**Kick-off: oil diffusion vacuum pump for 400 mm systems**

Builders of vacuum coaters and furnaces want a high-vacuum pump to hang under a large valve and run for weeks. We will make an oil diffusion pump, about 200 a year. Clean vacuum and easy repair come before price; this is a middle-priced capital item.

**Connections (fixed)**
- Inlet: ISO-F 400, facing up; it carries the whole pump.
- Backing line: ISO-F 100, from above through a flexible bellows.
- Water: G1/4 hoses, 20 °C, 3 bar, free return.
- Supply: 3 × 400 V with earth, through the plant's 16 A breaker and contactor.

**Targets**
- Air speed of 6,000 L/s at the inlet.
- Working range 10⁻³ to 10⁻⁷ mbar, with the backing pump holding 0.5 mbar.
- As little oil as practical reaching the chamber.
- Ready within 30 minutes of switching on.
- At most 6 L/min of water, returned below 45 °C.
- At most 1,000 mm high and 900 × 600 mm in plan.
- At most 130 kg, filled.
- Vacuum walls stand atmospheric pressure with a margin of three.

**Use and service**
- Heat must go off by itself if the water fails or the boiler overheats.
- The oil level must be readable, and the oil changed, with the pump in place.
- Heaters must be replaceable from below, in 200 mm of free height.
- Everything that oil fouls must come out for washing, with hand tools.
- The outside must wipe clean, and knocks from trolleys must not start a water leak.

**Making it**
We are a vacuum-vessel fabricator with our own machine shop. This volume won't repay casting or press tools, only simple formers. Joining is hand work, so long or hidden leak-tight seams are expensive.

---

**What sets the size**

A 400 mm hole passes air at 11.6 L/s per cm² in molecular flow: 1,257 cm² × 11.6 = 14,600 L/s. A good set of jets captures 40 to 45% of that, or 5,800 to 6,600 L/s. The 6,000 target sits inside that band, so I can't give away any bore. The condensing wall runs straight down at 400 mm from the inlet flange.

The other loads are one atmosphere on every vacuum wall, oil boiling at about 245 °C, and the pull of the backing bellows: 0.1 N/mm² × 7,854 mm² = 0.79 kN upward on the foreline.

**A cold wall without a water jacket**

The obvious cooler is a jacket. It would put the 3 bar of water on top of the 1 bar of air, so a margin of three asks for 12 bar. A 3 mm stainless tube of this diameter, 768 mm long between plate and flange, collapses at about 2.6 × 193,000 × (3/403)^2.5 / (768/403) = 1.26 N/mm², or 12.6 bar. A jacket would use nearly all of that, and put water against long vacuum seams. I braze copper tube, 10 × 1 mm, round the outside instead: 18 turns in four 6 m lengths. Now the wall carries only air, and no seam has water on one side and vacuum on the other.

A bare coil fails the brief on knocks and wiping. So a dry barrel, 1.5 mm thick, covers it. Its belly is Ø498, inside the Ø510 flange, so it costs no plan room. It is welded to the inlet flange only and clears the tube by 0.7 mm at its foot, so the tube is free to grow.

**Four stages under one metre**

Three ring jets and a side ejector compress the gas. A fourth ring jet in place of the ejector would add another 142 mm, the pitch between the two lower stage tops, and take the height from 880 to 1,022 mm. The ejector lies across the pump and points into the outlet, so it adds none.

Each ring jet turns vapour down and out at 30° from the axis. The gaps are 3.3 mm at the top and 4.0 mm at the lower two. Vapour reaches those two through 18 and 30 holes of 16 mm. The holes have 1.4 and 1.6 times the area of their gaps, so the gap does the metering. The skirts widen downward, to leave 81 and then 31 mm to the wall as the gas gets denser.

The stack's shells are spun from 2 mm aluminium 3003, a third of steel's density and easy to form over plain mandrels. Each upper stage lies on a flat seat and is centred with 0.4 mm of play a side. One M8 tie rod holds the stages down through a spring. Vapour at 250 Pa lifts a Ø396 stack with 31 N. The spring, of 2 mm wire with four coils, gives 13 N/mm × 5 mm = 65 N. The widest piece clears the bore by 2 mm cold. At 245 °C it grows 198 × 23e-6 × 225 = 1.0 mm, so about 1 mm remains.

**Keeping oil out of the chamber**

Some vapour always strays upward from the top jet. A copper cap sits over it, 8 mm above the highest screw. Cooling pipes inside the vacuum would need sealed water joints there, so the cap is cooled by conduction: a 20 mm copper rib on edge leads to a copper boss set into the wall, which holds the coil's coldest three turns. The rib's 134 mm free length, at 55 × 20 mm mean section, has 0.134 / (390 × 0.0011) = 0.31 K/W. Water therefore enters at the top.

**Boiling the oil, and changing a heater**

Immersed heaters would need vacuum-tight leads and a drained boiler at each change. I clamp three bought heaters, with flattened nickel alloy sheaths, under a 12 mm steel boiler plate. At a locating groove of 79 mm radius, where 10 mm is left, the air load stresses this plate by 1.24 × 0.1 × (200² − 79²) / 10² = 42 N/mm², if its edge is taken as free to tilt. A ribbed 0.6 mm crush plate yields under the clamp plate and presses the sheaths up along their length.

Power is 3 × 2 kW in delta, 8.7 A a line. The breaker would allow 11 kW, but that warms 6 L/min by 26 K, to 46 °C, over the limit. At 6 kW the two 12 mm plates and the 2.5 L of oil need about 3.6 MJ, or 10 minutes, which leaves 20 for the stack, the walls and losses.

Two switches lie in series with the plant's contactor coil. One opens at 85 °C, on a boss brazed between two turns of the coil, where the lowest jet lands. The other opens at 300 °C, sits under the plate's centre, and is reset by hand.

**The side outlet**

The diffuser tube, Ø76 × 2, falls 2.5° toward the boiler, so that oil drains back. Half-moon copper plates in the riser catch mist, and a water-cooled copper floor takes their heat. The bellows pulls at 237 mm from the body wall: 186 N·m. The diffuser alone would see 22 N/mm² and put it into a Ø76 footprint on a thin wall. A 2 mm spun cone over it doubles that footprint, and covers the diffuser's water coil too.

**Making it at 200 a year**

- Body tube and skirt are laser-cut, rolled and seam-welded. The tube's large openings are cut after rolling, so that they don't distort it. The two guards are laser-cut and rolled.
- Barrel, cone, stages and caps are spun, which asks for even walls and generous corners.
- Flanges are turned from plate. Seal faces, grooves and bolt holes are cut after welding, because welding pulls them out of true.
- Bosses, ports and pipes are turned; the cold cap's rib and boss are milled; flat covers are laser-cut.
- Heaters, switches, ceramic terminal block, sight glass, flow regulator, O-rings and fasteners are bought.

**Order of assembly**

The foreline is built and leak-tested before its cone hides the seams. Coil, water bosses and cap boss are brazed to the body tube and pressure-tested. Then come inlet flange and barrel, sight boss, foreline, boiler plate, skirt, terminal box and guard posts. After a helium test and paint, heaters and wiring go in from below, and the guards are screwed on. The jet stack goes in through the inlet, then the cold cap, and last the foreline baffle and the O-rings.

**Check against the brief**

The model below still lacks the back cover asked for here. That holds up its release, as do the buyer's answers on washing and on the body coil, the wall's stress round the cone, and the costing. The flow regulator is packed loose, so the model leaves it out.

- Speed: to be tested. The estimate of 5,800 to 6,600 L/s straddles the target, so it may fall short.
- Pressure range, backing pressure and oil reaching the chamber: to be tested. The cold cap should run near 55 °C.
- Ready in 30 minutes: to be tested; I expect about 25.
- Running for weeks: not shown; an endurance run must measure the oil lost and try the heaters.
- Water: 5 L/min warms 17 K, to 37 °C; met. The drop should be about 1.5 of the 3 bar; to be tested. The full 3 bar would then drive 5 × √(3 / 1.5) = 7.1 L/min, over the limit of 6. So a G1/4 flow regulator, 5 L/min within 15%, comes in the box. It goes on the plant's end of the supply hose, as the inlet nuts crowd the upper port. It passes 5.75 L/min at most; at its least, 4.25 L/min, the water warms 20 K, to 40 °C.
- Electrical supply: met, 8.7 A.
- Size: met, 880 mm high and 778 × 510 mm in plan.
- Mass: about 116 kg filled, by estimate; to be weighed.
- Atmospheric pressure: met for the body tube, which has 12.6 bar, with fittings welded or brazed at its openings. That leaves out the bellows' 186 N·m, so the wall's stress round the cone must be worked out before release. Met for the side outlet: its diffuser sees 0.1 × 76 / (2 × 2) = 1.9 N/mm², and its 6 mm copper floor 1.24 × 0.1 × 50² / 6² = 8.6, against a yield of 33 for soft copper. The boiler plate is to be tested: its 42 N/mm² is about a third of hot yield, so its margin is close to three, with nothing to spare; if it falls short, the plate must be thicker.
- Automatic shut-off: both switches are fitted, and act through the plant's contactor. The one under the boiler plate may see 277 °C in normal running, only 23 K below its trip, so this is to be tested, as is the other's trip with the water shut off.
- Oil: met. The sight glass is centred on the full level, with a fill pipe above and a drain below.
- Heaters: met. Each is 50 mm tall with its pins.
- Washing: partly missed. Cold cap, stack and foreline baffle unscrew and lift out, once the pump is off its valve. The boiler, the condensing wall and the side outlet are welded, and must be washed in place. Making them removable would take large, hot seals, so the buyer must be asked whether washing in place will do.
- Outside: smooth, except at the back, where the water ports, oil fittings and a cable lie open; missed there. Dirt that falls behind the two guards can be wiped off only once they are unscrewed. A removable cover must shield them and leave the sight glass in view; wiping and knocks to be tested. Still to be worked out are the elbows and ways out for the hoses at all four ports, and how the cover comes off past them and the cable.
- Connections: met, with O-rings in the pump's own grooves and no centring rings. The plant must add one hose, from the body's lower water port to the side outlet's.
- Price: not costed; that must be done before release.

One weak spot I can't accept: the skirt may reach 150 °C, and it and the bare boiler wall above are within reach. Two guards of 1.5 mm stainless sheet therefore stand 16 mm off the skirt, on three posts each. They come off sideways once their M5 screws are out, and a heat warning is to be laser-marked on both, which the model doesn't show yet. How hot they get must be tested, and the terminal box too, as it is welded to the skirt and has no guard. At the back they leave a strip about 140 mm wide open, for the sight glass, oil fittings and cable. Skirt and wall are still bare there, so the back cover must close that strip too. I accept one other: the inlet washers clear the barrel by only 2.5 mm, and the nuts must be tightened before the upper hose goes on. But a leaking body coil can't be changed, as it is brazed on under a welded cover. Easy repair comes before price, so this stays open: the buyer must be asked whether exchanging the whole body will do.

design.py (build123d, millimetres) builds the pieces and their assembly, and ends with product, the parts list, where each made piece names the folder of its shop programs. Part 1 of 2:

FILE: design.py
"""Oil diffusion pump, DN 400: three ring jets and an ejector, 6 kW; its water coils lie under the barrel and the cone."""
from math import asin, atan, ceil, cos, degrees, hypot, radians, sin, sqrt, tan

from build123d import *


# Body: the tube is the vacuum wall, and the barrel a dry cover over its coil
HEIGHT, BORE, WALL = 880, 400, 3
BODY_D = BORE + 2 * WALL  # a wall that bears vacuum and welds
BODY_Z = 78  # the body tube stands on the boiler plate's rim, inside the skirt
PLAY, SHELL_PLAY, BRAZE_PLAY = 0.3, 1.5, 0.1  # on the diameter: turned seats that are welded, rolled shells, brazed seats
BARREL_T, NOTCH_R = 1.5, 78.5  # its wall, and its notch over the cone
BARREL_ARC = [((BODY_D + SHELL_PLAY) / 2 + BARREL_T, 250), (249, 600), (225, 856)]  # outside radius and height: foot, belly, top
BARREL_Z = BARREL_ARC[0][1]

# Flanges: ISO-F 400 and ISO-F 100 (ISO 1609), bolted face to face; each has its own O-ring in place of a centring ring
INLET_D, INLET_T = 510, 24
INLET_BOLTS = (16, 14, 480)  # count, hole and circle, for M12
INLET_GROOVE = (410, 430, 6)  # inside, outside, depth
OUTLET_D, OUTLET_T = 165, 12
OUTLET_BOLTS = (8, 9, 145)  # for M8
OUTLET_GROOVE = (105, 113, 2.3)
RECESS_D, RECESS_DEPTH = 102, 4.5  # of ISO-F 100; that of ISO-F 400 is the bore itself
INLET_CORD, OUTLET_CORD = 8, 3  # O-rings, drawn free; the mating flange squeezes them by a quarter
INLET_SOCKET, OUTLET_SOCKET = 10, 6
INLET_Z = HEIGHT - INLET_T

# Foreline: the diffuser is the vacuum wall, and the cone a dry brace over its coil
RISER_X, RISER_D, RISER_BORE = 440, 110, 100
TRAP_Z, SEAM_Z, OUTLET_TOP = 10, 225, 520  # the seam is the butt weld between trap and riser
CONE_Z, CONE = 200, (200, 100)  # outside diameters at the pump's axis and at the riser's
CONE_T, CONE_FROM, CONE_TO = 2, 185, 430  # its wall, and the ends of its blank
DIFFUSER_D, DIFFUSER_BORE, DIFFUSER_L = 76, 72, 208
DIFFUSER_X, DIFFUSER_FROM, FALL = BORE / 2, -6, 2.5  # it falls toward the boiler, and ends on the cone's axis
LAND_H, HUB_D, HUB_H, SEAT_H = 6, 70, 23, 20  # trap floor: brazed rim, water hub below, the baffle's seat above
BAFFLE_D, BAFFLE_LAP, BAFFLE_Z, BAFFLE_PITCH, BAFFLES = 94, 17, 255, 40, 5
BAFFLE_ROD_AF, BAFFLE_ROD_L, BAFFLE_STUD_L, SEAT_THREAD = 24, 250, 30, 18

# Water runs in copper tube on the air side: down the body from the inlet flange, and through trap floor and diffuser
COIL_D, COIL_BORE, COIL_BEND, SOCKET = 10, 8, 25, 7
COIL_Z, COIL_PITCH, COIL_TURNS, COILS = 305, 30, 4.5, 4  # four lengths of 6 m, end to end
END_ANGLE, END_LIFT, SLEEVE = 15, 1.5, (12, 18)  # their ends stand off the wall, for couplings and bosses
FORE_FROM, FORE_PITCH, FORE_TURNS, FORE_LEAD, TAIL_LEAD, TAIL_BEND = 28, 22, 5, 24, 15, 20  # the diffuser's coil
G14, G14_PITCH, G14_CORE, WATER_THREAD = 13.16, 1.337, 11.8, 12  # all four ports are G1/4
WATER_ANGLE, WATER_BOSS_D, WATER_BOSS_L, WATER_DRILL = 150, 30, 23, 19  # the body's two, at the back
WINDOW_W, WINDOW_R, WINDOWS = 50, 10, [(285, 370), (815, 870)]  # in the barrel, over those ports
PORT_D, PORT_HEAD, PORT_NOSE, PORT_L, PORT_DRILL = 22, 20, 14, 52, 15  # the foreline's two, at the back
TRAP_PORT_Z, TUBE_HOLE = 154, 11

# Boiler
FLOOR, PLATE_T, OIL_DEPTH, WELD_GROOVE = 88, 12, 20, 1.5
PLATE_Z = FLOOR - PLATE_T
OIL_ANGLE, SIGHT_D, SIGHT_BORE, SIGHT_L = 135, 50, 40, 40  # the sight glass's centre is the full level, cold
GLASS_M, GLASS_THREAD, GLASS_AF, GLASS_HEAD, WINDOW_D = 33, 12, 41, 8, 24  # M33 x 1.5
FINE_PITCH, M12_CORE, PLUG_THREAD = 1.5, 10.5, 14  # ports for DIN 908 M12 x 1.5 plugs
PIPE_D, PIPE_SEAT, PIPE_SPIGOT, PIPE_IN, FILL_L, DRAIN_L = 20, 16, 4, 21, 40, 20  # above and below the sight boss
SWITCH_THREAD, SWITCH_DRILL, SWITCH_SHIELD = 6, 8, (32, 36, 32)
SWITCH_BOSS = (COIL_PITCH - COIL_D - 2 * BRAZE_PLAY, 8)  # brazed to the turn on either side, so that the thermostat follows the water
SWITCH_H, SWITCH_STUD, TAB_Y, TAB_L, RESET_L, THERMOSTAT_H = 22, 4.5, 5.5, 8, 48, 16
COUPLING_D, COUPLING_L, COUPLING_THREAD, VENT_D, VENT_Z = 20, 30, 18, 3, 6
KEY_AF, KEY_L, KEY_PLAY, KEY_R = 12, 20, 1, 4  # hexagon bar, whose flanks lead the jet base's notch in

# Heating: three elements, each snaking over a third of the plate
HEATER_RS, HEATER_W, HEATER_T, LANE = (175, 135, 95, 55), 12, 8, 40
HEATER_ENDS, COLD_END, TERMINAL_L = [(HEATER_RS[0], 9), (HEATER_RS[-1], 30)], 40, 10
STUDS, STUD_L = [(155, 30), (155, 90), (75, 60)], 50  # radius and angle in one third
CRUSH_R, CRUSH_T, CRUSH_SIDES = 197, 0.6, 12
RIB_FROM, RIB_TO, RIB_W, RIB_H, RIBS = 50, 182, 3, 1.5, 12  # at full height, before the heaters dent them
CLAMP_D, CLAMP_T, INSULATION_T = 386, 12, 10
STUD_HOLE, NUT_HOLE, END_HOLE, SWITCH_HOLE, RESET_HOLE = 12, 22, 14, 44, 8
THIRDS = (0, 120, 240)

# Skirt and terminal box
SKIRT_H, SKIRT_T = 80, 2
SKIRT_BORE = BODY_D + PLAY  # its seam is closed over the boiler plate's turned rim
SKIRT_D = SKIRT_BORE + 2 * SKIRT_T
BOX_X, BOX_W, BOX_H, SHEET = 285, 220, 60, 1.5
CORNER_GAP = 0.2  # between the folded walls; corners and the seam to the skirt are welded drip-tight and dressed
BOX_IN = BOX_H - SHEET
TOP_X, TOP_Y, WALL_H = BOX_X - 2 * SHEET, BOX_W / 2 - 2 * SHEET, BOX_H - 2 * SHEET  # bends of radius SHEET
SIDE_FROM, FRONT_Y = sqrt((SKIRT_D / 2) ** 2 - TOP_Y ** 2), BOX_W / 2 - SHEET - CORNER_GAP
EDGE_GAP, LID_Z, POST_D, POST_THREAD = 0.5, 20, 10, 12
POSTS = [(x, y) for x in (195, 273) for y in (-95, 95)]
GLAND_XS, GLAND_Z, GLAND_HOLE, GLAND_L, GLAND_NUT = (250, 218), 37, 16.4, 25, (20, 5)  # in the box's back wall
SKIRT_GLAND_Z = 28  # for the thermostat's cable
BUSH_D, BUSH_L, BUSH_HOLE, BUSH_Z, BUSH_NUT = 20, 7, 20.5, 36, (24, 4)  # the leads' ways through the hot skirt
BUSH_ANGLES = (-5, 16)  # one for the heaters, one for the switches; the crush plate passes their short threads
SKIRT_HOLES = [*[(a, BUSH_Z, BUSH_HOLE) for a in BUSH_ANGLES], (WATER_ANGLE, SKIRT_GLAND_Z, GLAND_HOLE)]
WAYS, ENTRY_D, ENTRY_H, ENTRY_L = 6, 5, 7, 8  # the block's ways, and the mouths at both ends of each
BLOCK_X, BLOCK_W, BLOCK_H, WAY_PITCH, BLOCK_STUD_Y, EARTH = 246, 22, 18, 12, 44, (222, -62)

# Guards: they stand off the hot skirt and boiler wall, and leave the back open for sight glass, oil fittings and cable
FRONT_GUARD, BACK_GUARD = (162, 197.5), (0, 125)  # where each starts, and its sweep
GUARD_Z, GUARD_H, GUARD_GAP, GUARD_NOTCH_R = 5, 240, 3, 85  # the gap is round the terminal box, and the notch round the cone
GUARD_POSTS = [(205, 210), (325, 100), (325, 210), (40, 100), (40, 210), (105, 100)]  # three to each; the front guard's end slides past its own

# Wiring
MAINS_D, CONTROL_D, SEAL_L, GLAND_BORE = 9.6, 5.2, 8, 10  # cables, and the glands' seals that close on them
RING_T, FERRULE_D, STUB_L = 0.8, 2, 10  # a ring's tongue, a thin ferrule, and what is drawn of the plant's cables outside
CLIP_T, STUD_TAB, CABLE_TAB = 1.5, (10.5, 20, 24), (5.3, 10, 16)  # P-clips: band with liner; hole, width and reach of their tabs
LOOM_CLIP, PAIR_CLIP, CUT_OUT_CLIP, CABLE_CLIP = (10, *STUD_TAB), (8, *STUD_TAB), (6.5, *STUD_TAB), (CONTROL_D, *CABLE_TAB)  # loop and tab
STUD_CLIPS = [(5, 110), (8, 270), (7, 180), (6, 70)]  # which heater stud carries a clip, and the way it points
WALL_CLIPS, WALL_STUD_Z, WALL_STUD_L = (126, 83, 40), 19, 8  # inside the skirt; crush and clamp plate pass their studs
CABLE_POST_ANGLE, CABLE_POST_Z, CABLE_POST_L = 146, 220, 18  # it holds the thermostat's cable off the hot boiler wall, at the back

# Jet stack: spun shells that stand flat on one another, each in a spigot; radii are those of their insides
SPUN, SPUN_R = 2, 6  # wall and corner radius
JET_ANGLE, SHOULDER_ANGLE = 30, 60  # from the axis
SEAT_W, SPIGOT_H, SPIGOT_GAP = 25, 18, 0.4
NECK_H, NECK_Z, SHOULDER_W = 48, -32, 22.5  # these leave ring gaps of 4
FOOT_R, FOOT_H, FLARE_H = BORE / 2 - 2 - SPUN, 31, 35
BASE_R, BASE_H, THIRD_R, THIRD_TOP = 148, 388, 98, 618
THIRD_LIP, SECOND_LIP = 167, 117
VAPOUR_HOLE, BASE_HOLES, THIRD_HOLES, OIL_HOLE, OIL_HOLES, OIL_HOLE_Z = 16, 30, 18, 8, 6, 7
SHIELD_LIFT, SHIELD_IN = 10, 3
SPLASH_R, SPLASH_H, SPLASH_HOLE, CUP_SINK, CUP_PLAY = 135, 50, 210, 2, 1
BELL_R, BELL_H = 80, 48  # it gathers an eighth of the vapour for the top jet
NOSE_R, NOSE_H, NOSE_TIP, NOSE_ANGLE, NOSE_BORE, NOSE_HOLE, NOSE_HOLES = 33, 26, 20, 20, 30, 14, 6  # its nose finds the jet tube
EJECTOR_X, EJECTOR_L, EJECTOR_THROAT, EJECTOR_R0, EJECTOR_R1, EJECTOR_SEAT = 115, 65, 42, 27.5, 31, 62.9
TUBE_D, TUBE_WALL, TUBE_LIFT, TUBE_TOP = 80, 3, 56, 726
PLUG_D, PLUG_H, PLUG_RIM, PLUG_SPIGOT, PLUG_BOSS_D, PLUG_BOSS_H = 96, 16, 2, 24, 32, 10
PLUG_HOLE, PLUG_HOLES, PLUG_CIRCLE, SPIGOT_D = 16, 8, 25.5, TUBE_D - 2 * TUBE_WALL - 0.8
WELL_M, WELL_THREAD, WELL_DEPTH = 24, 15, 46  # rod end and spring lie in the plug, shut in by a DIN 908 M24 x 1.5
CAP_FLAT, CAP_LIP = 46, 62
ROD_D, ROD_HOLE, ROD_Z, ROD_L, ROD_THREADS = 8, 8.5, FLOOR + 15, 633, (30, 30)
SPRING_D, SPRING_WIRE, SPRING_L, SPRING_FREE = 16, 2, 18, 23

# Cold cap: all copper from its lip to the water, which the coil's first three turns carry through the cap boss
COLD_Z, COLD_T, COLD_FLAT, COLD_LIP = 766, 3, 50, 80
BAR_T, BAR_H, BAR_TIP, BAR_FROM, BAR_R, BAR_HOLE, EAR_T, FOOT_L = 20, 62, 12, -40, 5.5, 9, 16, 104  # a rib on edge
CAP_ANGLE, CAP_BOSS, CAP_CORNER = 270, (106, 30, 21.5), 4  # high, wide, thick; its face is flush with the bore
CAP_SLOTS, CAP_SLOT_W, CAP_WEB, CAP_THREAD, CAP_DRILL = 3, 10.8, 2.4, 14.5, 17
CHAMFER = 0.5

# Standard parts: across flats and height of nuts; bore, outside and thickness of washers
NUT = {4: (7, 3.2), 5: (8, 4.7), 8: (13, 6.8), 10: (16, 8.4)}
WASHER = {4: (4.3, 9, 0.8), 5: (5.3, 10, 1), 8: (8.4, 16, 1.6), 10: (10.5, 20, 2)}
LONG_NUT, WIDE_WASHER, SEAL_WASHER, GLASS_WASHER = (17, 30), (10.5, 30, 2.5), (12.2, 17, 1.5), (33.3, 39, 2)

# Levels that follow from the sizes
CRUSH_Z = PLATE_Z - HEATER_T - RIB_H - CRUSH_T
CLAMP_Z = CRUSH_Z - CLAMP_T
NUT_Z = CLAMP_Z - WASHER[10][2] - NUT[10][1]
LONG_NUT_Z = NUT_Z - WIDE_WASHER[2] - LONG_NUT[1]
CAP_Z = TUBE_TOP + PLUG_H + PLUG_BOSS_H
SPRING_TOP = CAP_Z - WELL_DEPTH + SPRING_L
RISER_PORT_Z = CONE_Z + (RISER_X - RISER_BORE / 2 - DIFFUSER_X) * tan(radians(FALL))
TRAP_TOP = RISER_PORT_Z - DIFFUSER_BORE / 2  # level with the port's sill, so that all oil runs back
COIL_R, FORE_R = (BODY_D + COIL_D) / 2, (DIFFUSER_D + COIL_D) / 2
COIL_WOUND = 360 * COIL_TURNS - 2 * END_ANGLE
COIL_RISE = COIL_PITCH * COIL_WOUND / 360
COIL_TOP = COIL_Z + COILS * COIL_RISE
CAP_BOSS_Z = COIL_TOP - COIL_PITCH * ((WATER_ANGLE - END_ANGLE - CAP_ANGLE) % 360 / 360 + (CAP_SLOTS - 1) / 2)
THERMOSTAT_Z = COIL_Z + COIL_PITCH * (1.5 - END_ANGLE / 360)  # between two turns, where the lowest jet lands
WAY_H = COIL_D / 2 + END_LIFT
KEY_MOUTH = (3 * KEY_AF + 4 * KEY_PLAY) * tan(radians(30))
RISER_L = OUTLET_TOP - OUTLET_T + OUTLET_SOCKET - SEAM_Z
BODY_L = INLET_Z + INLET_SOCKET - BODY_Z
POST_L = BOX_IN - LID_Z - SHEET
GUARD_R = hypot(BODY_D / 2 + CABLE_POST_L, POST_D / 2 - CHAMFER)  # inside; it lies on the rims of its posts
RING_Z, EARTH_Z = PLATE_Z - COLD_END - NUT[4][1], BOX_IN - NUT[5][1]
UP, DOWN = (Align.CENTER, Align.CENTER, Align.MIN), (Align.CENTER, Align.CENTER, Align.MAX)


def polar(r, angle):
    return r * cos(radians(angle)), r * sin(radians(angle))


def drop(width, angle=JET_ANGLE):
    """Height of a cone that widens by so much."""
    return width / tan(radians(angle))


STUD_PLACES = [polar(r, a + third) for r, a in STUDS for third in THIRDS]
COVER_PLACES = STUD_PLACES[:3]
END_PLACES = [polar(r, a + third) for third in THIRDS for r, a in HEATER_ENDS]
BAR_HOLES = [way * CAP_SLOTS * COIL_PITCH / 2 for way in (-1, 1)]
CUP_GROOVES = [(2 * (r - CUP_PLAY), 2 * (r + SPUN + CUP_PLAY)) for r in (BELL_R, SPLASH_R)]
RIB_ANGLES = [(k + 0.5) * 360 / RIBS for k in range(RIBS)]


def stage_head(r):
    """Top of a stage of radius r: flat seat for the next one, neck, shoulder of the ring gap."""
    neck = r - SHOULDER_W
    return [(neck - SEAT_W, 0), (neck, 0), (neck, -NECK_H), (r, -NECK_H - drop(SHOULDER_W, SHOULDER_ANGLE))]


def stage_foot(r_below, z, lip):
    """Foot of a stage: it lies on the seat below at height z, fits over the neck, and flares into the skirt."""
    r = r_below - SHOULDER_W + SPUN + SPIGOT_GAP
    return [(r, z), (r, z - SPIGOT_H), (lip, z - SPIGOT_H - drop(lip - r))]


def umbrella(hole, flat, lip):
    return [(hole / 2, 0), (flat, 0), (lip, -drop(lip - flat))]


# Inside outlines of the spun pieces, from the centre hole at z = 0 to the rim
BASE_TOP = FLOOR + BASE_H
THIRD_KNEE, SECOND_TOP, NOSE_L = BASE_TOP + SPUN, THIRD_TOP + SPUN, drop(NOSE_R - NOSE_TIP, NOSE_ANGLE)
BASE = stage_head(BASE_R) + [(BASE_R, FOOT_H + FLARE_H - BASE_H), (FOOT_R, FOOT_H - BASE_H), (FOOT_R, -BASE_H)]
THIRD = stage_head(THIRD_R) + [(THIRD_R, THIRD_KNEE - THIRD_TOP)] + stage_foot(BASE_R, THIRD_KNEE - THIRD_TOP, THIRD_LIP)
SECOND = [((TUBE_D + PLAY) / 2, 0)] + stage_foot(THIRD_R, 0, SECOND_LIP)
LOWER_SHIELD = umbrella(2 * (THIRD_R + SPUN) + PLAY, THIRD[-2][0] - SHIELD_IN, THIRD_LIP)
UPPER_SHIELD = umbrella(TUBE_D + PLAY, SECOND[-2][0] - SHIELD_IN, SECOND_LIP)
CAP = umbrella(WELL_M + PLAY, CAP_FLAT, CAP_LIP)
COLD = umbrella(0, COLD_FLAT, COLD_LIP)
SPLASH = [(SPLASH_HOLE / 2, 0), (SPLASH_R, 0), (SPLASH_R, -SPLASH_H)]
BELL = [(NOSE_BORE / 2, 0), (NOSE_TIP, 0), (NOSE_R, -NOSE_L), (NOSE_R, -NOSE_L - NOSE_H), (BELL_R, -NOSE_L - NOSE_H),
        (BELL_R, -NOSE_L - NOSE_H - BELL_H)]
EJECTOR = [(EJECTOR_THROAT / 2, 0), (EJECTOR_R0, 0), (EJECTOR_R1, -EJECTOR_L)]
NOSE_PLACES = [Rot(0, 0, k * 360 / NOSE_HOLES) * Pos((NOSE_TIP + NOSE_R) / 2, 0, -NOSE_L / 2) * Rot(0, 90 - NOSE_ANGLE, 0)
               * Pos(0, 0, SPUN) for k in range(NOSE_HOLES)]

# The coils, as the bender makes them: a feed, a turn about the tube, or a bend with its angle, radius and pitch
END_CORNER = (COIL_R - (COIL_R + END_LIFT) * cos(radians(END_ANGLE))) / sin(radians(END_ANGLE))
END_TANGENT = (COIL_R + END_LIFT) * sin(radians(END_ANGLE)) - END_CORNER * cos(radians(END_ANGLE))
END_ROUND = COIL_BEND * tan(radians(END_ANGLE / 2))
COIL_END = [("FEED", END_CORNER - END_ROUND), ("BEND", END_ANGLE, COIL_BEND, 0), ("FEED", END_TANGENT - END_ROUND)]
BODY_COIL = [*COIL_END, ("BEND", COIL_WOUND, COIL_R, COIL_PITCH), *COIL_END[::-1]]
BODY_COIL_START = Plane((COIL_R + END_LIFT, 0, 0), x_dir=(0, 1, 0), z_dir=(0, 0, 1))
FORE_WOUND = 360 * FORE_TURNS + 180 - degrees(atan((TAIL_LEAD + TAIL_BEND) / FORE_R))  # its tail lies straight under the diffuser
TAIL_R = hypot(FORE_R, TAIL_LEAD + TAIL_BEND)
FORE_END = RISER_X - DIFFUSER_X - HUB_D / 2 + SOCKET - TAIL_R * tan(radians(FALL))
FORE_COIL = [("FEED", FORE_LEAD), ("BEND", FORE_WOUND, FORE_R, FORE_PITCH), ("FEED", TAIL_LEAD), ("TURN", 90), ("BEND", 90, TAIL_BEND, 0),
             ("FEED", FORE_END - FORE_FROM - FORE_PITCH * FORE_WOUND / 360 - TAIL_BEND)]
FORE_COIL_START = Plane((FORE_FROM, FORE_LEAD, FORE_R), x_dir=(0, -1, 0), z_dir=(1, 0, 0))
ON_DIFFUSER = Pos(DIFFUSER_X, 0, CONE_Z) * Rot(0, -FALL, 0)
TAIL = Plane(ON_DIFFUSER * Pos(FORE_END, 0, -TAIL_R) * Rot(0, 90, 0))  # its end, in the trap floor
CONE_PORT = (ON_DIFFUSER * Pos(FORE_FROM, FORE_LEAD - SOCKET + PORT_L, FORE_R)).position
TRAP_PORT = Vector(RISER_X, RISER_D / 2 + 1, TRAP_PORT_Z)
TRAP_HOLES = [(180, TAIL.origin.Z - 1, TUBE_HOLE), (90, TRAP_PORT_Z, PORT_D + 2 * BRAZE_PLAY)]

# Drillings in the trap floor: mouth, way, diameter and depth
HUB_SOCKET = TAIL.origin - TAIL.z_dir * SOCKET - Vector(RISER_X, 0, TRAP_TOP)
HUB_PORT = Vector(0, HUB_D / 2, TRAP_PORT_Z - TRAP_TOP)
HUB_WAYS = [(HUB_PORT, Vector(0, -1, 0), PORT_NOSE + BRAZE_PLAY, (HUB_D + COIL_BORE) / 2),
            (HUB_SOCKET, TAIL.z_dir, COIL_D + BRAZE_PLAY, SOCKET + 1), (HUB_SOCKET, TAIL.z_dir, COIL_BORE, HUB_D / 2)]
BOSS_MOUTH = Vector(0, WATER_BOSS_D / 2, WAY_H - WATER_BOSS_L)  # and in the water boss
BOSS_WAYS = [(BOSS_MOUTH, Vector(0, -1, 0), *size) for size in ((COIL_D + BRAZE_PLAY, SOCKET), (COIL_BORE, WATER_BOSS_D / 2))]


def spun_section(corners, wall):
    with BuildSketch(Plane.XZ) as section:
        with BuildLine():
            FilletPolyline(*corners, radius=SPUN_R)
            offset(amount=wall, side=Side.LEFT)
        make_face()
    return section.sketch


def radial(z, count):
    """Places round the axis at height z, each with its own z pointing outward."""
    return [Pos(0, 0, z) * Rot(0, 0, (k + 0.5) * 360 / count) * Rot(0, 90, 0) for k in range(count)]


def facing(angle, r, z):
    """A place on the body whose own z points outward, and its x down."""
    return Rot(0, 0, angle) * Pos(r, 0, z) * Rot(0, 90, 0)


def cone_r(x):
    return (CONE[0] + (CONE[1] - CONE[0]) * x / RISER_X) / 2


def ring(bore, d, length):
    with BuildPart() as part:
        with BuildSketch():
            Circle(d / 2)
            Circle(bore / 2, mode=Mode.SUBTRACT)
        extrude(amount=length)
    return part.part


def drilled(blank, ways):
    """Each hole ends in the drill's point."""
    with BuildPart() as part:
        add(blank)
        for mouth, way, d, depth in ways:
            with Locations(Plane(mouth + way * depth, z_dir=way)):
                Cylinder(d / 2, depth + 1, align=DOWN, mode=Mode.SUBTRACT)
                Cone(d / 2, 0, drop(d / 2, 118 / 2), align=UP, mode=Mode.SUBTRACT)
    return part.part


def bolt_places(count, circle):
    """The holes straddle the centre lines."""
    return [polar(circle / 2, (k + 0.5) * 360 / count) for k in range(count)]


def flange(d, t, bore, seat, socket, groove, bolts):
    count, hole, circle = bolts
    with BuildPart() as part:
        add(ring(bore, d, t))
        Cylinder(seat / 2, socket, align=UP, mode=Mode.SUBTRACT)
        add(Pos(0, 0, t - groove[2]) * ring(*groove), mode=Mode.SUBTRACT)
        with Locations(*bolt_places(count, circle)):
            Hole(hole / 2)
    return part.part


# ---- Body
def make_inlet_flange():
    return flange(INLET_D, INLET_T, BORE, BODY_D + SHELL_PLAY, INLET_SOCKET, INLET_GROOVE, INLET_BOLTS)


def make_body_tube():
    with BuildPart() as part:
        add(ring(BORE, BODY_D, BODY_L))
        for angle, z, d in ((0, CONE_Z, DIFFUSER_BORE), (OIL_ANGLE, FLOOR + OIL_DEPTH, SIGHT_D + PLAY)):
            with Locations(facing(angle, 0, z - BODY_Z)):
                Cylinder(d / 2, BODY_D, align=UP, mode=Mode.SUBTRACT)
        with BuildSketch(facing(CAP_ANGLE, 0, CAP_BOSS_Z - BODY_Z)):
            RectangleRounded(CAP_BOSS[0] + 2 * BRAZE_PLAY, CAP_BOSS[1] + 2 * BRAZE_PLAY, CAP_CORNER + BRAZE_PLAY)
        extrude(amount=BODY_D, mode=Mode.SUBTRACT)
    return part.part


def barrel_arc():
    return Edge.make_three_point_arc(*[(r, z - BARREL_Z) for r, z in BARREL_ARC])


def make_barrel():
    arc = barrel_arc()
    with BuildPart() as part:
        with BuildSketch(Plane.XZ):
            with Locations(arc.arc_center):
                Circle(arc.radius)
                Circle(arc.radius - BARREL_T, mode=Mode.SUBTRACT)
            Rectangle(INLET_D, INLET_Z - BARREL_Z, align=Align.MIN, mode=Mode.INTERSECT)
        revolve(axis=Axis.Z)
        with Locations(facing(0, 0, CONE_Z - BARREL_Z)):
            Cylinder(NOTCH_R, BODY_D, align=UP, mode=Mode.SUBTRACT)
        for low, high in WINDOWS:
            with BuildSketch(facing(WATER_ANGLE, 0, (low + high) / 2 - BARREL_Z)):
                RectangleRounded(high - low, WINDOW_W, WINDOW_R)
            extrude(amount=BODY_D, mode=Mode.SUBTRACT)
    return part.part


def boss(d, length, hole, depth, core=0, core_depth=0):
    """A round piece with its tapped face at z = 0, standing below it."""
    with BuildPart() as part:
        Cylinder(d / 2, length, align=DOWN)
        chamfer(part.edges().sort_by(Axis.Z)[-1], CHAMFER)
        Hole(hole / 2, depth)
        if core:
            Hole(core / 2, core_depth)
    return part.part


def coil(start, moves):
    """The tube leaves along the x of start, and bends toward its y."""
    edges, at = [], start.location
    for word, size, *bend in moves:
        if word == "FEED":
            edges.append(at * Edge.make_line((0, 0), (size, 0)))
            at *= Pos(size, 0)
        elif word == "TURN":
            at *= Rot(size, 0, 0)
        else:
            (r, pitch), count = bend, ceil(size / 360)
            angle, rise = size / count, pitch * size / count / 360
            arc = Edge.make_helix(pitch, rise, r) if pitch else Edge.make_circle(r, end_angle=angle)
            for _ in range(count):
                edges.append(at * Pos(0, r) * Rot(0, 0, -90) * arc)
                at *= Pos(0, r, rise) * Rot(0, 0, angle) * Pos(0, -r)
    with BuildPart() as part:
        with BuildSketch(Plane(start.origin, z_dir=start.x_dir)):
            Circle(COIL_D / 2)
            Circle(COIL_BORE / 2, mode=Mode.SUBTRACT)
        sweep(path=Wire(edges))
    return part.part


def make_body_coil():
    return coil(BODY_COIL_START, BODY_COIL)


def make_water_boss():
    """An elbow: it stands on the body tube, and the coil enters its side."""
    return drilled(boss(WATER_BOSS_D, WATER_BOSS_L, G14, WATER_THREAD, G14_CORE, WATER_DRILL), BOSS_WAYS)


def make_switch_boss():
    return boss(*SWITCH_BOSS, 4, SWITCH_BOSS[1])


def make_cap_boss():
    with BuildPart() as part:
        with BuildSketch():
            RectangleRounded(*CAP_BOSS[:2], CAP_CORNER)
        extrude(amount=-CAP_BOSS[2])
        with Locations((0, 0, -CAP_WEB)), GridLocations(COIL_PITCH, 0, CAP_SLOTS, 1):
            Box(CAP_SLOT_W, *CAP_BOSS[1:], align=DOWN, mode=Mode.SUBTRACT)
        with Locations(*[(x, 0) for x in BAR_HOLES]):
            Hole(8 / 2, CAP_THREAD)
            Hole(6.8 / 2, CAP_DRILL)
    return part.part


def make_boiler_plate():
    with BuildPart() as part:
        Cylinder((BORE - SHELL_PLAY) / 2, PLATE_T, align=UP)
        chamfer(part.edges().sort_by(Axis.Z)[-1], WELD_GROOVE)
        Cylinder(BODY_D / 2, BODY_Z - PLATE_Z, align=UP)
        for groove in CUP_GROOVES:
            add(Pos(0, 0, PLATE_T - CUP_SINK) * ring(*groove, CUP_SINK), mode=Mode.SUBTRACT)
        Cylinder(4 / 2, SWITCH_THREAD, align=UP, mode=Mode.SUBTRACT)
        Cylinder(3.3 / 2, SWITCH_DRILL, align=UP, mode=Mode.SUBTRACT)
    return part.part


def make_switch_shield():
    return ring(*SWITCH_SHIELD)  # it leads the heaters' radiation past the cut-out, into the plate


def make_sight_boss():
    """Its bore reaches from the boiler's floor to well above the oil."""
    with BuildPart() as part:
        add(boss(SIGHT_D, SIGHT_L, GLASS_M, GLASS_THREAD))
        with Locations((0, 0, -GLASS_THREAD)):
            Cylinder(SIGHT_BORE / 2, SIGHT_L, align=DOWN, mode=Mode.SUBTRACT)
        with Locations(Plane((0, 0, -PIPE_IN), z_dir=(1, 0, 0))):
            Cylinder(PIPE_SEAT / 2, SIGHT_D, mode=Mode.SUBTRACT)
    return part.part


def oil_pipe(length):
    """Its plug end is at z = 0, and its spigot goes into the sight boss."""
    with BuildPart() as part:
        Cylinder(PIPE_D / 2, length, align=DOWN)
        chamfer(part.edges().sort_by(Axis.Z)[-1], CHAMFER)
        Cylinder((PIPE_SEAT - PLAY) / 2, length + PIPE_SPIGOT, align=DOWN)
        Hole(M12_CORE / 2)
        Hole(12 / 2, PLUG_THREAD)
    return part.part


def make_drain_pipe():
    return oil_pipe(DRAIN_L)


def make_fill_pipe():
    return oil_pipe(FILL_L)


def make_rod_coupling():
    with BuildPart() as part:
        add(boss(COUPLING_D, COUPLING_L, ROD_D, COUPLING_THREAD, 6.8, COUPLING_L))
        with Locations(Plane((0, 0, VENT_Z - COUPLING_L), z_dir=(1, 0, 0))):
            Cylinder(VENT_D / 2, COUPLING_D, align=UP, mode=Mode.SUBTRACT)
    return part.part


def make_stack_key():
    with BuildPart() as part:
        with BuildSketch(Plane.YZ), Locations((0, KEY_AF / 2)):
            RegularPolygon(KEY_AF / 2, 6, major_radius=False)
        extrude(amount=KEY_L)
    return part.part


# ---- Foreline
def saddled(blank, x):
    """Fits a blank, whose origin lies x from the pump's axis, between body and riser."""
    with BuildPart() as part:
        add(blank)
        for centre, d in ((0, BODY_D), (RISER_X, RISER_D)):
            with Locations((centre - x, 0)):
                Cylinder(d / 2, CONE_Z, mode=Mode.SUBTRACT)
    return part.part


def make_diffuser():
    return saddled(Rot(0, 90 - FALL, 0) * Pos(0, 0, DIFFUSER_FROM) * ring(DIFFUSER_BORE, DIFFUSER_D, DIFFUSER_L), DIFFUSER_X)


def make_foreline_coil():
    with BuildPart() as part:
        add(coil(FORE_COIL_START, [*FORE_COIL, ("FEED", SOCKET)]))
        split(bisect_by=Plane.YZ.offset(FORE_END), keep=Keep.BOTTOM)
    return part.part


def make_foreline_port():
    with BuildPart() as part:
        add(boss(PORT_D, PORT_HEAD, G14, WATER_THREAD, G14_CORE, PORT_DRILL))
        with Locations((0, 0, -PORT_HEAD)):
            Cylinder(PORT_NOSE / 2, PORT_L - PORT_HEAD, align=DOWN)
        Hole(COIL_BORE / 2)
        with Locations((0, 0, -PORT_L)):
            Hole((COIL_D + BRAZE_PLAY) / 2, SOCKET)
    return part.part


def make_ejector_cone():
    big, small = cone_r(CONE_FROM), cone_r(CONE_TO)
    with BuildPart() as part:
        with BuildSketch():
            Polygon((CONE_FROM, big - CONE_T), (CONE_TO, small - CONE_T), (CONE_TO, small), (CONE_FROM, big), align=None)
        revolve(axis=Axis.X)
        with Locations(Plane((CONE_PORT.X, 0, CONE_PORT.Z - CONE_Z), z_dir=(0, 1, 0))):
            Cylinder((PORT_D + PLAY) / 2, big, align=UP, mode=Mode.SUBTRACT)
    return saddled(part.part, 0)


def foreline_tube(z, length):
    with BuildPart() as part:
        add(ring(RISER_BORE, RISER_D, length))
        with Locations(facing(180, 0, RISER_PORT_Z - z)):
            Cylinder(DIFFUSER_BORE / 2, RISER_D, align=UP, mode=Mode.SUBTRACT)
    return part.part


def make_riser():
    return foreline_tube(SEAM_Z, RISER_L)


def make_oil_trap():
    with BuildPart() as part:
        add(foreline_tube(TRAP_Z, SEAM_Z - TRAP_Z))
        for angle, z, d in TRAP_HOLES:
            with Locations(facing(angle, 0, z - TRAP_Z)):
                Cylinder(d / 2, RISER_D, align=UP, mode=Mode.SUBTRACT)
    return part.part


def make_trap_floor():
    """Solid copper lies between its water ways and the vacuum, and air between their seams and its rim."""
    with BuildPart() as part:
        Cylinder(RISER_BORE / 2 - BRAZE_PLAY, LAND_H, align=DOWN)
        Cylinder(HUB_D / 2, LAND_H + HUB_H, align=DOWN)
        Cylinder(BAFFLE_ROD_AF / 2, SEAT_H, align=UP)
        with Locations((0, 0, SEAT_H)):
            Hole(10 / 2, SEAT_THREAD)
            Hole(8.5 / 2, SEAT_THREAD + 3)
    return drilled(part.part, HUB_WAYS)


def make_foreline_flange():
    with BuildPart() as part:
        add(flange(OUTLET_D, OUTLET_T, RISER_BORE, RISER_D + PLAY, OUTLET_SOCKET, OUTLET_GROOVE, OUTLET_BOLTS))
        with Locations((0, 0, OUTLET_T)):
            Hole(RECESS_D / 2, RECESS_DEPTH)
    return part.part


def rod(d, length):
    with BuildPart() as part:
        Cylinder(d / 2, length, align=UP)
    return part.part


def make_baffle_rod():
    """Hexagon bar: a socket spanner on its top end screws its foot down on the trap floor."""
    with BuildPart() as part:
        with BuildSketch():
            RegularPolygon(BAFFLE_ROD_AF / 2, 6, major_radius=False)
        extrude(amount=BAFFLE_ROD_L)
        Hole(10 / 2, SEAT_THREAD)
        Hole(8.5 / 2, SEAT_THREAD + 3)
    return part.part


def make_baffle_plate():
    with BuildPart() as part:
        with BuildSketch():
            Circle(BAFFLE_D / 2)
            split(bisect_by=Plane.YZ.offset(BAFFLE_LAP), keep=Keep.BOTTOM)
            RegularPolygon(BAFFLE_ROD_AF / 2 + BRAZE_PLAY, 6, major_radius=False, mode=Mode.SUBTRACT)
        extrude(amount=SHEET)
    return part.part


# ---- Jet stack
def spun(corners, wall=SPUN):
    with BuildPart() as part:
        revolve(spun_section(corners, wall), Axis.Z)
    return part.part


def cup(corners):
    """Stands in the oil, which runs in through the holes at its rim."""
    with BuildPart() as part:
        add(spun(corners))
        with Locations(*radial(OIL_HOLE_Z + corners[-1][1], OIL_HOLES)):
            Cylinder(OIL_HOLE / 2, BORE, align=UP, mode=Mode.SUBTRACT)
    return part.part


def make_splash_baffle():
    return cup(SPLASH)


def make_centre_bell():
    with BuildPart() as part:
        add(cup(BELL))
        with Locations(*NOSE_PLACES):
            Hole(NOSE_HOLE / 2, NOSE_HOLE / 2)
    return part.part


def make_jet_base():
    with BuildPart() as part:
        add(spun(BASE))
        with Locations(*radial(NECK_Z, BASE_HOLES)):
            Cylinder(VAPOUR_HOLE / 2, BORE, align=UP, mode=Mode.SUBTRACT)
        with Locations(*radial(OIL_HOLE_Z - BASE_H, OIL_HOLES)):
            Cylinder(OIL_HOLE / 2, BORE, align=UP, mode=Mode.SUBTRACT)
        with Locations(facing(0, 0, CONE_Z - BASE_TOP)):
            Cylinder(EJECTOR_SEAT / 2, BORE, align=UP, mode=Mode.SUBTRACT)
        with BuildSketch(Plane.YZ) as notch:
            with Locations((0, -BASE_H)):
                Trapezoid(KEY_MOUTH, KEY_AF + KEY_PLAY, 60, align=(Align.CENTER, Align.MIN))
            fillet(notch.vertices().group_by(Axis.Y)[-1], KEY_R)
        extrude(amount=BORE, mode=Mode.SUBTRACT)
    return part.part


def make_third_stage():
    with BuildPart() as part:
        add(spun(THIRD))
        with Locations(*radial(NECK_Z, THIRD_HOLES)):
            Cylinder(VAPOUR_HOLE / 2, THIRD_R, align=UP, mode=Mode.SUBTRACT)
    return part.part


def make_second_stage():
    return spun(SECOND)


def make_upper_drip_shield():
    return spun(UPPER_SHIELD)


def make_lower_drip_shield():
    return spun(LOWER_SHIELD)


def make_ejector_nozzle():
    return spun(EJECTOR)


def make_jet_cap():
    return spun(CAP)


def make_cold_cap():
    return spun(COLD, COLD_T)


def make_jet_tube():
    return ring(TUBE_D - 2 * TUBE_WALL, TUBE_D, TUBE_TOP - FLOOR - TUBE_LIFT)


def make_top_plug():
    spigot, top = SPIGOT_D / 2, PLUG_H + PLUG_BOSS_H
    with BuildPart() as part:
        with BuildSketch(Plane.XZ):
            Polygon((ROD_HOLE / 2, -PLUG_SPIGOT), (spigot - CHAMFER, -PLUG_SPIGOT), (spigot, CHAMFER - PLUG_SPIGOT),
                    (spigot, 0), (TUBE_D / 2, 0), (PLUG_D / 2, PLUG_H - PLUG_RIM), (PLUG_D / 2, PLUG_H),
                    (PLUG_BOSS_D / 2, PLUG_H), (PLUG_BOSS_D / 2, top), (ROD_HOLE / 2, top), align=None)
        revolve(axis=Axis.Z)
        with PolarLocations(PLUG_CIRCLE, PLUG_HOLES):
            Hole(PLUG_HOLE / 2)
        with Locations((0, 0, top)):
            Hole(WELL_M / 2, WELL_THREAD)
            Hole((WELL_M - FINE_PITCH) / 2, WELL_DEPTH)
    return part.part


def make_tie_rod():
    return rod(ROD_D, ROD_L)


def make_top_spring():
    return ring(SPRING_D - 2 * SPRING_WIRE, SPRING_D, SPRING_L)


def cold_bar_outline():
    """x runs from the pump's axis to the wall, and y upward from the middle of the cap boss."""
    wall, ear, seat = BORE / 2, BORE / 2 - EAR_T, COLD_Z + COLD_T - CAP_BOSS_Z
    roots = [(ear, BAR_H / 2), (COLD_FLAT, seat), (ear, -BAR_H / 2)]
    with BuildSketch() as outline:
        Polygon((wall, -FOOT_L / 2), (wall, FOOT_L / 2), (ear, FOOT_L / 2), roots[0], (COLD_FLAT, BAR_H / 2), (BAR_FROM, seat + BAR_TIP),
                (BAR_FROM, seat), *roots[1:], (ear, -FOOT_L / 2), align=None)
        fillet([outline.vertices().sort_by_distance(root)[0] for root in roots], BAR_R)
    return outline.sketch


def make_cold_bar():
    with BuildPart() as part:
        extrude(cold_bar_outline(), BAR_T)
        with Locations(*[Plane((BORE / 2, y, BAR_T / 2), z_dir=(1, 0, 0)) for y in BAR_HOLES]):
            Hole(BAR_HOLE / 2, EAR_T)
    return part.part


# ---- Heater clamp, skirt and box
def heater_holes(stud_hole):
    with BuildSketch() as holes:
        for places, d in ((STUD_PLACES, stud_hole), (END_PLACES, END_HOLE), ([(0, 0)], SWITCH_HOLE)):
            with Locations(*places):
                Circle(d / 2)
    return holes.sketch


def make_crush_plate():
    with BuildPart() as part:
        with BuildSketch():
            RegularPolygon(CRUSH_R, CRUSH_SIDES, rotation=RIB_ANGLES[0])
            add(heater_holes(STUD_HOLE), mode=Mode.SUBTRACT)
        extrude(amount=CRUSH_T)
        for z, mode in ((CRUSH_T, Mode.ADD), (0, Mode.SUBTRACT)):
            with BuildSketch(Plane.XY.offset(z)), PolarLocations((RIB_FROM + RIB_TO) / 2, RIBS, RIB_ANGLES[0]):
                SlotOverall(RIB_TO - RIB_FROM + 2 * RIB_H, RIB_W + 2 * RIB_H)
            extrude(amount=RIB_H, taper=45, mode=mode)
    return part.part


def heater_disc(thickness, stud_hole):
    with BuildPart() as part:
        with BuildSketch():
            Circle(CLAMP_D / 2)
            add(heater_holes(stud_hole), mode=Mode.SUBTRACT)
        extrude(amount=thickness)
    return part.part


def make_clamp_plate():
    return heater_disc(CLAMP_T, STUD_HOLE)


def make_insulation():
    return heater_disc(INSULATION_T, NUT_HOLE)


def make_bottom_cover():
    with BuildPart() as part:
        with BuildSketch():
            Circle(BODY_D / 2 - 3 * EDGE_GAP)
            for places, d in ((COVER_PLACES, STUD_HOLE), ([(0, 0)], RESET_HOLE)):
                with Locations(*places):
                    Circle(d / 2, mode=Mode.SUBTRACT)
        extrude(amount=SHEET)
    return part.part


def make_skirt():
    with BuildPart() as part:
        add(ring(SKIRT_BORE, SKIRT_D, SKIRT_H))
        for angle, z, d in SKIRT_HOLES:
            with Locations(facing(angle, 0, z)):
                Cylinder(d / 2, SKIRT_D, align=UP, mode=Mode.SUBTRACT)
    return part.part

def make_terminal_box():
    """Top with three walls folded down; the side walls lap the ends of the front one."""
    with BuildPart() as part:
        with BuildSketch(Plane.XY.offset(BOX_IN)):
            with Locations((SIDE_FROM, 0)):
                Rectangle(TOP_X - SIDE_FROM, 2 * TOP_Y, align=(Align.MIN, Align.CENTER))
            Circle(SKIRT_D / 2, mode=Mode.SUBTRACT)
        extrude(amount=SHEET)
        for plane, start, length in ((Plane.XZ.offset(-TOP_Y), TOP_X, 2 * TOP_Y), (Plane.YZ.offset(SIDE_FROM), TOP_Y, TOP_X - SIDE_FROM)):
            with BuildSketch(plane), Locations((start, WALL_H)):
                Circle(2 * SHEET)
                Circle(SHEET, mode=Mode.SUBTRACT)
                Rectangle(2 * SHEET, 2 * SHEET, align=Align.MIN, mode=Mode.INTERSECT)
            extrude(amount=length)
        with BuildSketch():
            with Locations((BOX_X - SHEET, -FRONT_Y)):
                Rectangle(SHEET, 2 * FRONT_Y, align=Align.MIN)
            with Locations((SIDE_FROM, BOX_W / 2 - SHEET)):
                Rectangle(BOX_X - SIDE_FROM, SHEET, align=Align.MIN)
        extrude(amount=WALL_H)
        mirror(about=Plane.XZ)
        with Locations(*[Plane((x, BOX_W / 2, GLAND_Z), z_dir=(0, 1, 0)) for x in GLAND_XS]):
            Hole(GLAND_HOLE / 2, SHEET)
    return part.part


def make_box_lid():
    with BuildPart() as part:
        with BuildSketch():
            Rectangle(BOX_X - SHEET - EDGE_GAP, BOX_W - 2 * (SHEET + EDGE_GAP), align=(Align.MIN, Align.CENTER))
            Circle(SKIRT_D / 2 + EDGE_GAP, mode=Mode.SUBTRACT)
            with Locations(*POSTS):
                Circle(6 / 2, mode=Mode.SUBTRACT)
        extrude(amount=SHEET)
    return part.part


def make_lid_post():
    return boss(POST_D, POST_L, 5, POST_THREAD, 4.2, POST_THREAD + 3)


def make_cable_post():
    return boss(POST_D, CABLE_POST_L, 5, POST_THREAD, 4.2, POST_THREAD + 3)


def make_guard_post():
    return make_cable_post()


def guard(start, sweep_angle):
    """Rolled sheet, cut out for the terminal box and the cone."""
    with BuildPart() as part:
        with BuildSketch():
            with BuildLine():
                inner = CenterArc((0, 0), GUARD_R, start, sweep_angle)
                outer = CenterArc((0, 0), GUARD_R + SHEET, start, sweep_angle)
                Line(inner @ 0, outer @ 0)
                Line(inner @ 1, outer @ 1)
            make_face()
        extrude(amount=GUARD_H)
        Box(BODY_D, BOX_W + 2 * GUARD_GAP, 2 * (BOX_H + GUARD_GAP - GUARD_Z), align=(Align.MIN, Align.CENTER, Align.CENTER), mode=Mode.SUBTRACT)
        with Locations(facing(0, 0, CONE_Z - GUARD_Z)):
            Cylinder(GUARD_NOTCH_R, BODY_D, align=UP, mode=Mode.SUBTRACT)
        with Locations(*[facing(a, 0, z - GUARD_Z) for a, z in GUARD_POSTS]):
            Cylinder(6 / 2, BODY_D, align=UP, mode=Mode.SUBTRACT)
    return part.part


def make_front_guard():
    return guard(*FRONT_GUARD)


def make_back_guard():
    return guard(*BACK_GUARD)


# ---- Bought parts
def make_heater():
    """Flattened sheath, its top at z = 0, with two cold ends pointing down; each ends in an M4 pin."""
    turns = [degrees(asin(2 * LANE / (a + b))) for a, b in zip(HEATER_RS, HEATER_RS[1:])]
    angles = [HEATER_ENDS[0][1], THIRDS[1] - turns[0], turns[1], THIRDS[1] - turns[2], HEATER_ENDS[1][1]]
    with BuildPart() as part:
        with BuildLine(Plane.XY.offset(-HEATER_T / 2)) as path:
            for k, r in enumerate(HEATER_RS):
                run = CenterArc((0, 0), r, angles[k], angles[k + 1] - angles[k])
                if k < len(turns):
                    TangentArc(run @ 1, polar(HEATER_RS[k + 1], angles[k + 1]), tangent=Vector(polar(1, angles[k + 1] + 90)) * (-1) ** k)
        with BuildSketch(Plane((*END_PLACES[0], -HEATER_T / 2), polar(1, angles[0]), polar(1, angles[0] + 90))):
            SlotOverall(HEATER_W, HEATER_T)
        sweep(path=path.wire())
        with Locations(*END_PLACES[:2]):
            Cylinder(HEATER_T / 2 + 0.5, COLD_END, align=DOWN)
            Cylinder(2, COLD_END + TERMINAL_L, align=DOWN)
    return part.part


def thermal_switch(height):
    with BuildPart() as part:
        with BuildSketch():
            RegularPolygon(16 / 2, 6, major_radius=False)
        extrude(amount=4)
        Cylinder(16 / 2, height, align=UP)
        Cylinder(4 / 2, SWITCH_STUD, align=DOWN)
    return part.part


def make_thermal_cut_out():
    with BuildPart() as part:
        add(thermal_switch(SWITCH_H))
        Cylinder(4 / 2, SWITCH_H + RESET_L, align=UP)
        with Locations((0, -TAB_Y, SWITCH_H), (0, TAB_Y, SWITCH_H)):
            Box(6.3, 0.8, TAB_L, align=UP)
    return part.part


def make_sight_glass():
    with BuildPart() as part:
        add(nut(WINDOW_D, GLASS_AF, GLASS_HEAD))
        add(Pos(0, 0, -GLASS_THREAD) * ring(WINDOW_D, GLASS_M, GLASS_THREAD))
    return part.part


def make_terminal_block():
    with BuildPart() as part:
        Box(BLOCK_W, 2 * BLOCK_STUD_Y + 14, BLOCK_H, align=DOWN)
        with Locations((0, -BLOCK_STUD_Y), (0, BLOCK_STUD_Y)):
            Hole(5.5 / 2)
        with Locations((0, 0, -BLOCK_H)), GridLocations(BLOCK_W / 2, WAY_PITCH, 2, WAYS):
            Cylinder(3, 4, align=UP, mode=Mode.SUBTRACT)
        with BuildSketch(Plane.YZ.offset(-BLOCK_W / 2), Plane.YZ.offset(BLOCK_W / 2 - ENTRY_L)):
            with Locations((0, ENTRY_H - BLOCK_H)), GridLocations(WAY_PITCH, 0, WAYS, 1):
                Circle(ENTRY_D / 2)
        extrude(amount=ENTRY_L, mode=Mode.SUBTRACT)
    return part.part


def p_clip(loop, hole, width, reach):
    """Drawn shut: the tab lies on z = 0 round its stud, and the wires run along y."""
    with BuildPart() as part:
        with BuildSketch():
            Circle(width / 2)
            Rectangle(reach, width, align=(Align.MIN, Align.CENTER))
            Circle(hole / 2, mode=Mode.SUBTRACT)
        extrude(amount=CLIP_T)
        add(Pos(reach, width / 2, CLIP_T + loop / 2) * Rot(90, 0, 0) * ring(loop, loop + 2 * CLIP_T, width))
    return part.part


def make_lead_bush():
    with BuildPart() as part:
        with BuildSketch():
            RegularPolygon(23 / 2, 6, major_radius=False, rotation=30)
        extrude(amount=3)
        Cylinder(BUSH_D / 2, BUSH_L, align=DOWN)
        Hole(16 / 2)
        fillet(part.edges().filter_by(GeomType.CIRCLE).group_by(SortBy.RADIUS)[0], 1)
    return part.part


def make_gland():
    with BuildPart() as part:
        for z, height in ((0, 3.5), (5.5, 14.5)):
            with BuildSketch(Plane.XY.offset(z)):
                RegularPolygon(19 / 2, 6, major_radius=False)
            extrude(amount=height)
        Cylinder(15.2 / 2, GLAND_L, align=UP)
        Cylinder(16 / 2, 8, align=DOWN)
        Hole(GLAND_BORE / 2)
        add(Pos(0, 0, GLAND_L - SEAL_L) * ring(MAINS_D, GLAND_BORE, SEAL_L))
    return part.part


def nut(d, flats, height):
    with BuildPart() as part:
        with BuildSketch():
            RegularPolygon(flats / 2, 6, major_radius=False)
            Circle(d / 2, mode=Mode.SUBTRACT)
        extrude(amount=height)
    return part.part


def screw(d, length, head_d, head_h, key, dome=0, vent=0):
    with BuildPart() as part:
        Cylinder(head_d / 2, head_h, align=UP)
        fillet(part.edges().sort_by(Axis.Z)[-1], dome or CHAMFER)
        Cylinder(d / 2, length, align=DOWN)
        with BuildSketch(Plane.XY.offset(head_h)):
            RegularPolygon(key / 2, 6, major_radius=False)
        extrude(amount=-0.6 * head_h, mode=Mode.SUBTRACT)
        if vent:
            Hole(vent / 2)
    return part.part


def o_ring(bore, cord):
    with BuildPart() as part:
        Torus((bore + cord) / 2, cord / 2)
    return part.part


if __name__ == "__main__":
    FLIP, TO_BACK = Rot(180, 0, 0), Rot(-90, 0, 0)
    stud, small_stud, heater, body_coil = rod(10, STUD_L), rod(5, 25), make_heater(), make_body_coil()
    baffle, post, gland, water_boss, port = make_baffle_plate(), make_lid_post(), make_gland(), make_water_boss(), make_foreline_port()
    nuts = {d: nut(d, *size) for d, size in NUT.items()}
    washers = {d: ring(*size) for d, size in WASHER.items()}
    plug, seal, sleeve = screw(12, 12, 17, 3, 6), ring(*SEAL_WASHER), ring(COIL_D + BRAZE_PLAY, *SLEEVE)
    lid_screw = screw(5, 10, 9.5, 2.75, 3, dome=2)
    coil_places = [Pos(0, 0, COIL_Z + k * COIL_RISE) * Rot(0, 0, WATER_ANGLE + k * 360 * COIL_TURNS) for k in range(COILS)]
    water_seats = [facing(WATER_ANGLE, BODY_D / 2 + WATER_BOSS_L, z) * Rot(0, 0, a) * Pos(0, SOCKET - WATER_BOSS_D / 2)
                   for z, a in ((COIL_TOP, 180), (COIL_Z, 0))]
    sight_seat = facing(OIL_ANGLE, BORE / 2 + SIGHT_L, FLOOR + OIL_DEPTH)
    glass_seat = sight_seat * Pos(0, 0, GLASS_WASHER[2])
    plug_seats = [sight_seat * Pos(0, 0, -PIPE_IN) * Rot(0, a, 0) * Pos(0, 0, SIGHT_D / 2 + length) for a, length in ((90, DRAIN_L), (-90, FILL_L))]
    switch_seat = facing(WATER_ANGLE, BODY_D / 2 + SWITCH_BOSS[1], THERMOSTAT_Z)
    gland_seats = [Pos(x, BOX_W / 2, GLAND_Z) * TO_BACK for x in GLAND_XS] + [facing(WATER_ANGLE, SKIRT_D / 2, SKIRT_GLAND_Z)]
    gland_walls = [SHEET, SHEET, (SKIRT_D - sqrt(SKIRT_BORE ** 2 - (GLAND_NUT[0] / cos(radians(30))) ** 2)) / 2]
    box_studs = [(BLOCK_X, -BLOCK_STUD_Y), (BLOCK_X, BLOCK_STUD_Y), EARTH]
    block_seats = [(*p, BOX_IN - BLOCK_H) for p in box_studs[:2]]
    box_seats = block_seats + [(*EARTH, EARTH_Z - RING_T)]
    cut_out_seat = Pos(0, 0, PLATE_Z) * Rot(0, 0, 90) * FLIP
    stud_seats = [Pos(*STUD_PLACES[k], NUT_Z - WIDE_WASHER[2]) * Rot(0, 0, a) * FLIP for k, a in STUD_CLIPS]
    wall_seats = [facing(a, sqrt(SKIRT_BORE ** 2 - CABLE_TAB[1] ** 2) / 2, WALL_STUD_Z) * Rot(0, 180, 0) for a in WALL_CLIPS]
    post_seat = facing(CABLE_POST_ANGLE, BODY_D / 2 + CABLE_POST_L, CABLE_POST_Z) * Rot(0, 0, -90)
    guard_seats = [facing(a, BODY_D / 2 + CABLE_POST_L, z) for a, z in GUARD_POSTS]
    bar_seats = [facing(CAP_ANGLE, BORE / 2 - EAR_T, CAP_BOSS_Z + z) * FLIP for z in BAR_HOLES]

    assembly = Compound(children=[
        Pos(0, 0, BODY_Z) * make_body_tube(),  # Body tube-1
        Pos(0, 0, INLET_Z) * make_inlet_flange(),  # Inlet flange-1
        Pos(0, 0, BARREL_Z) * make_barrel(),  # Barrel-1
        *[place * body_coil for place in coil_places],  # Body coil
        *[place * Pos(COIL_R + END_LIFT, -SLEEVE[1] / 2) * TO_BACK * sleeve for place in coil_places[1:]],  # Coil coupling
        *[place * water_boss for place in water_seats],  # Water boss
        switch_seat * make_switch_boss(),  # Switch boss-1
        facing(CAP_ANGLE, BORE / 2, CAP_BOSS_Z) * FLIP * make_cap_boss(),  # Cap boss-1
        Pos(0, 0, PLATE_Z) * make_boiler_plate(),  # Boiler plate-1
        Pos(0, 0, PLATE_Z) * FLIP * make_switch_shield(),  # Switch shield-1
        sight_seat * make_sight_boss(),  # Sight boss-1
        plug_seats[0] * make_drain_pipe(),  # Drain pipe-1
        plug_seats[1] * make_fill_pipe(),  # Fill pipe-1
        Pos(0, 0, FLOOR + COUPLING_L) * make_rod_coupling(),  # Rod coupling-1
        Pos(BORE / 2 - EDGE_GAP - KEY_L, 0, FLOOR) * make_stack_key(),  # Stack key-1
        Pos(0, 0, CONE_Z) * make_ejector_cone(),  # Ejector cone-1
        Pos(DIFFUSER_X, 0, CONE_Z) * make_diffuser(),  # Diffuser-1
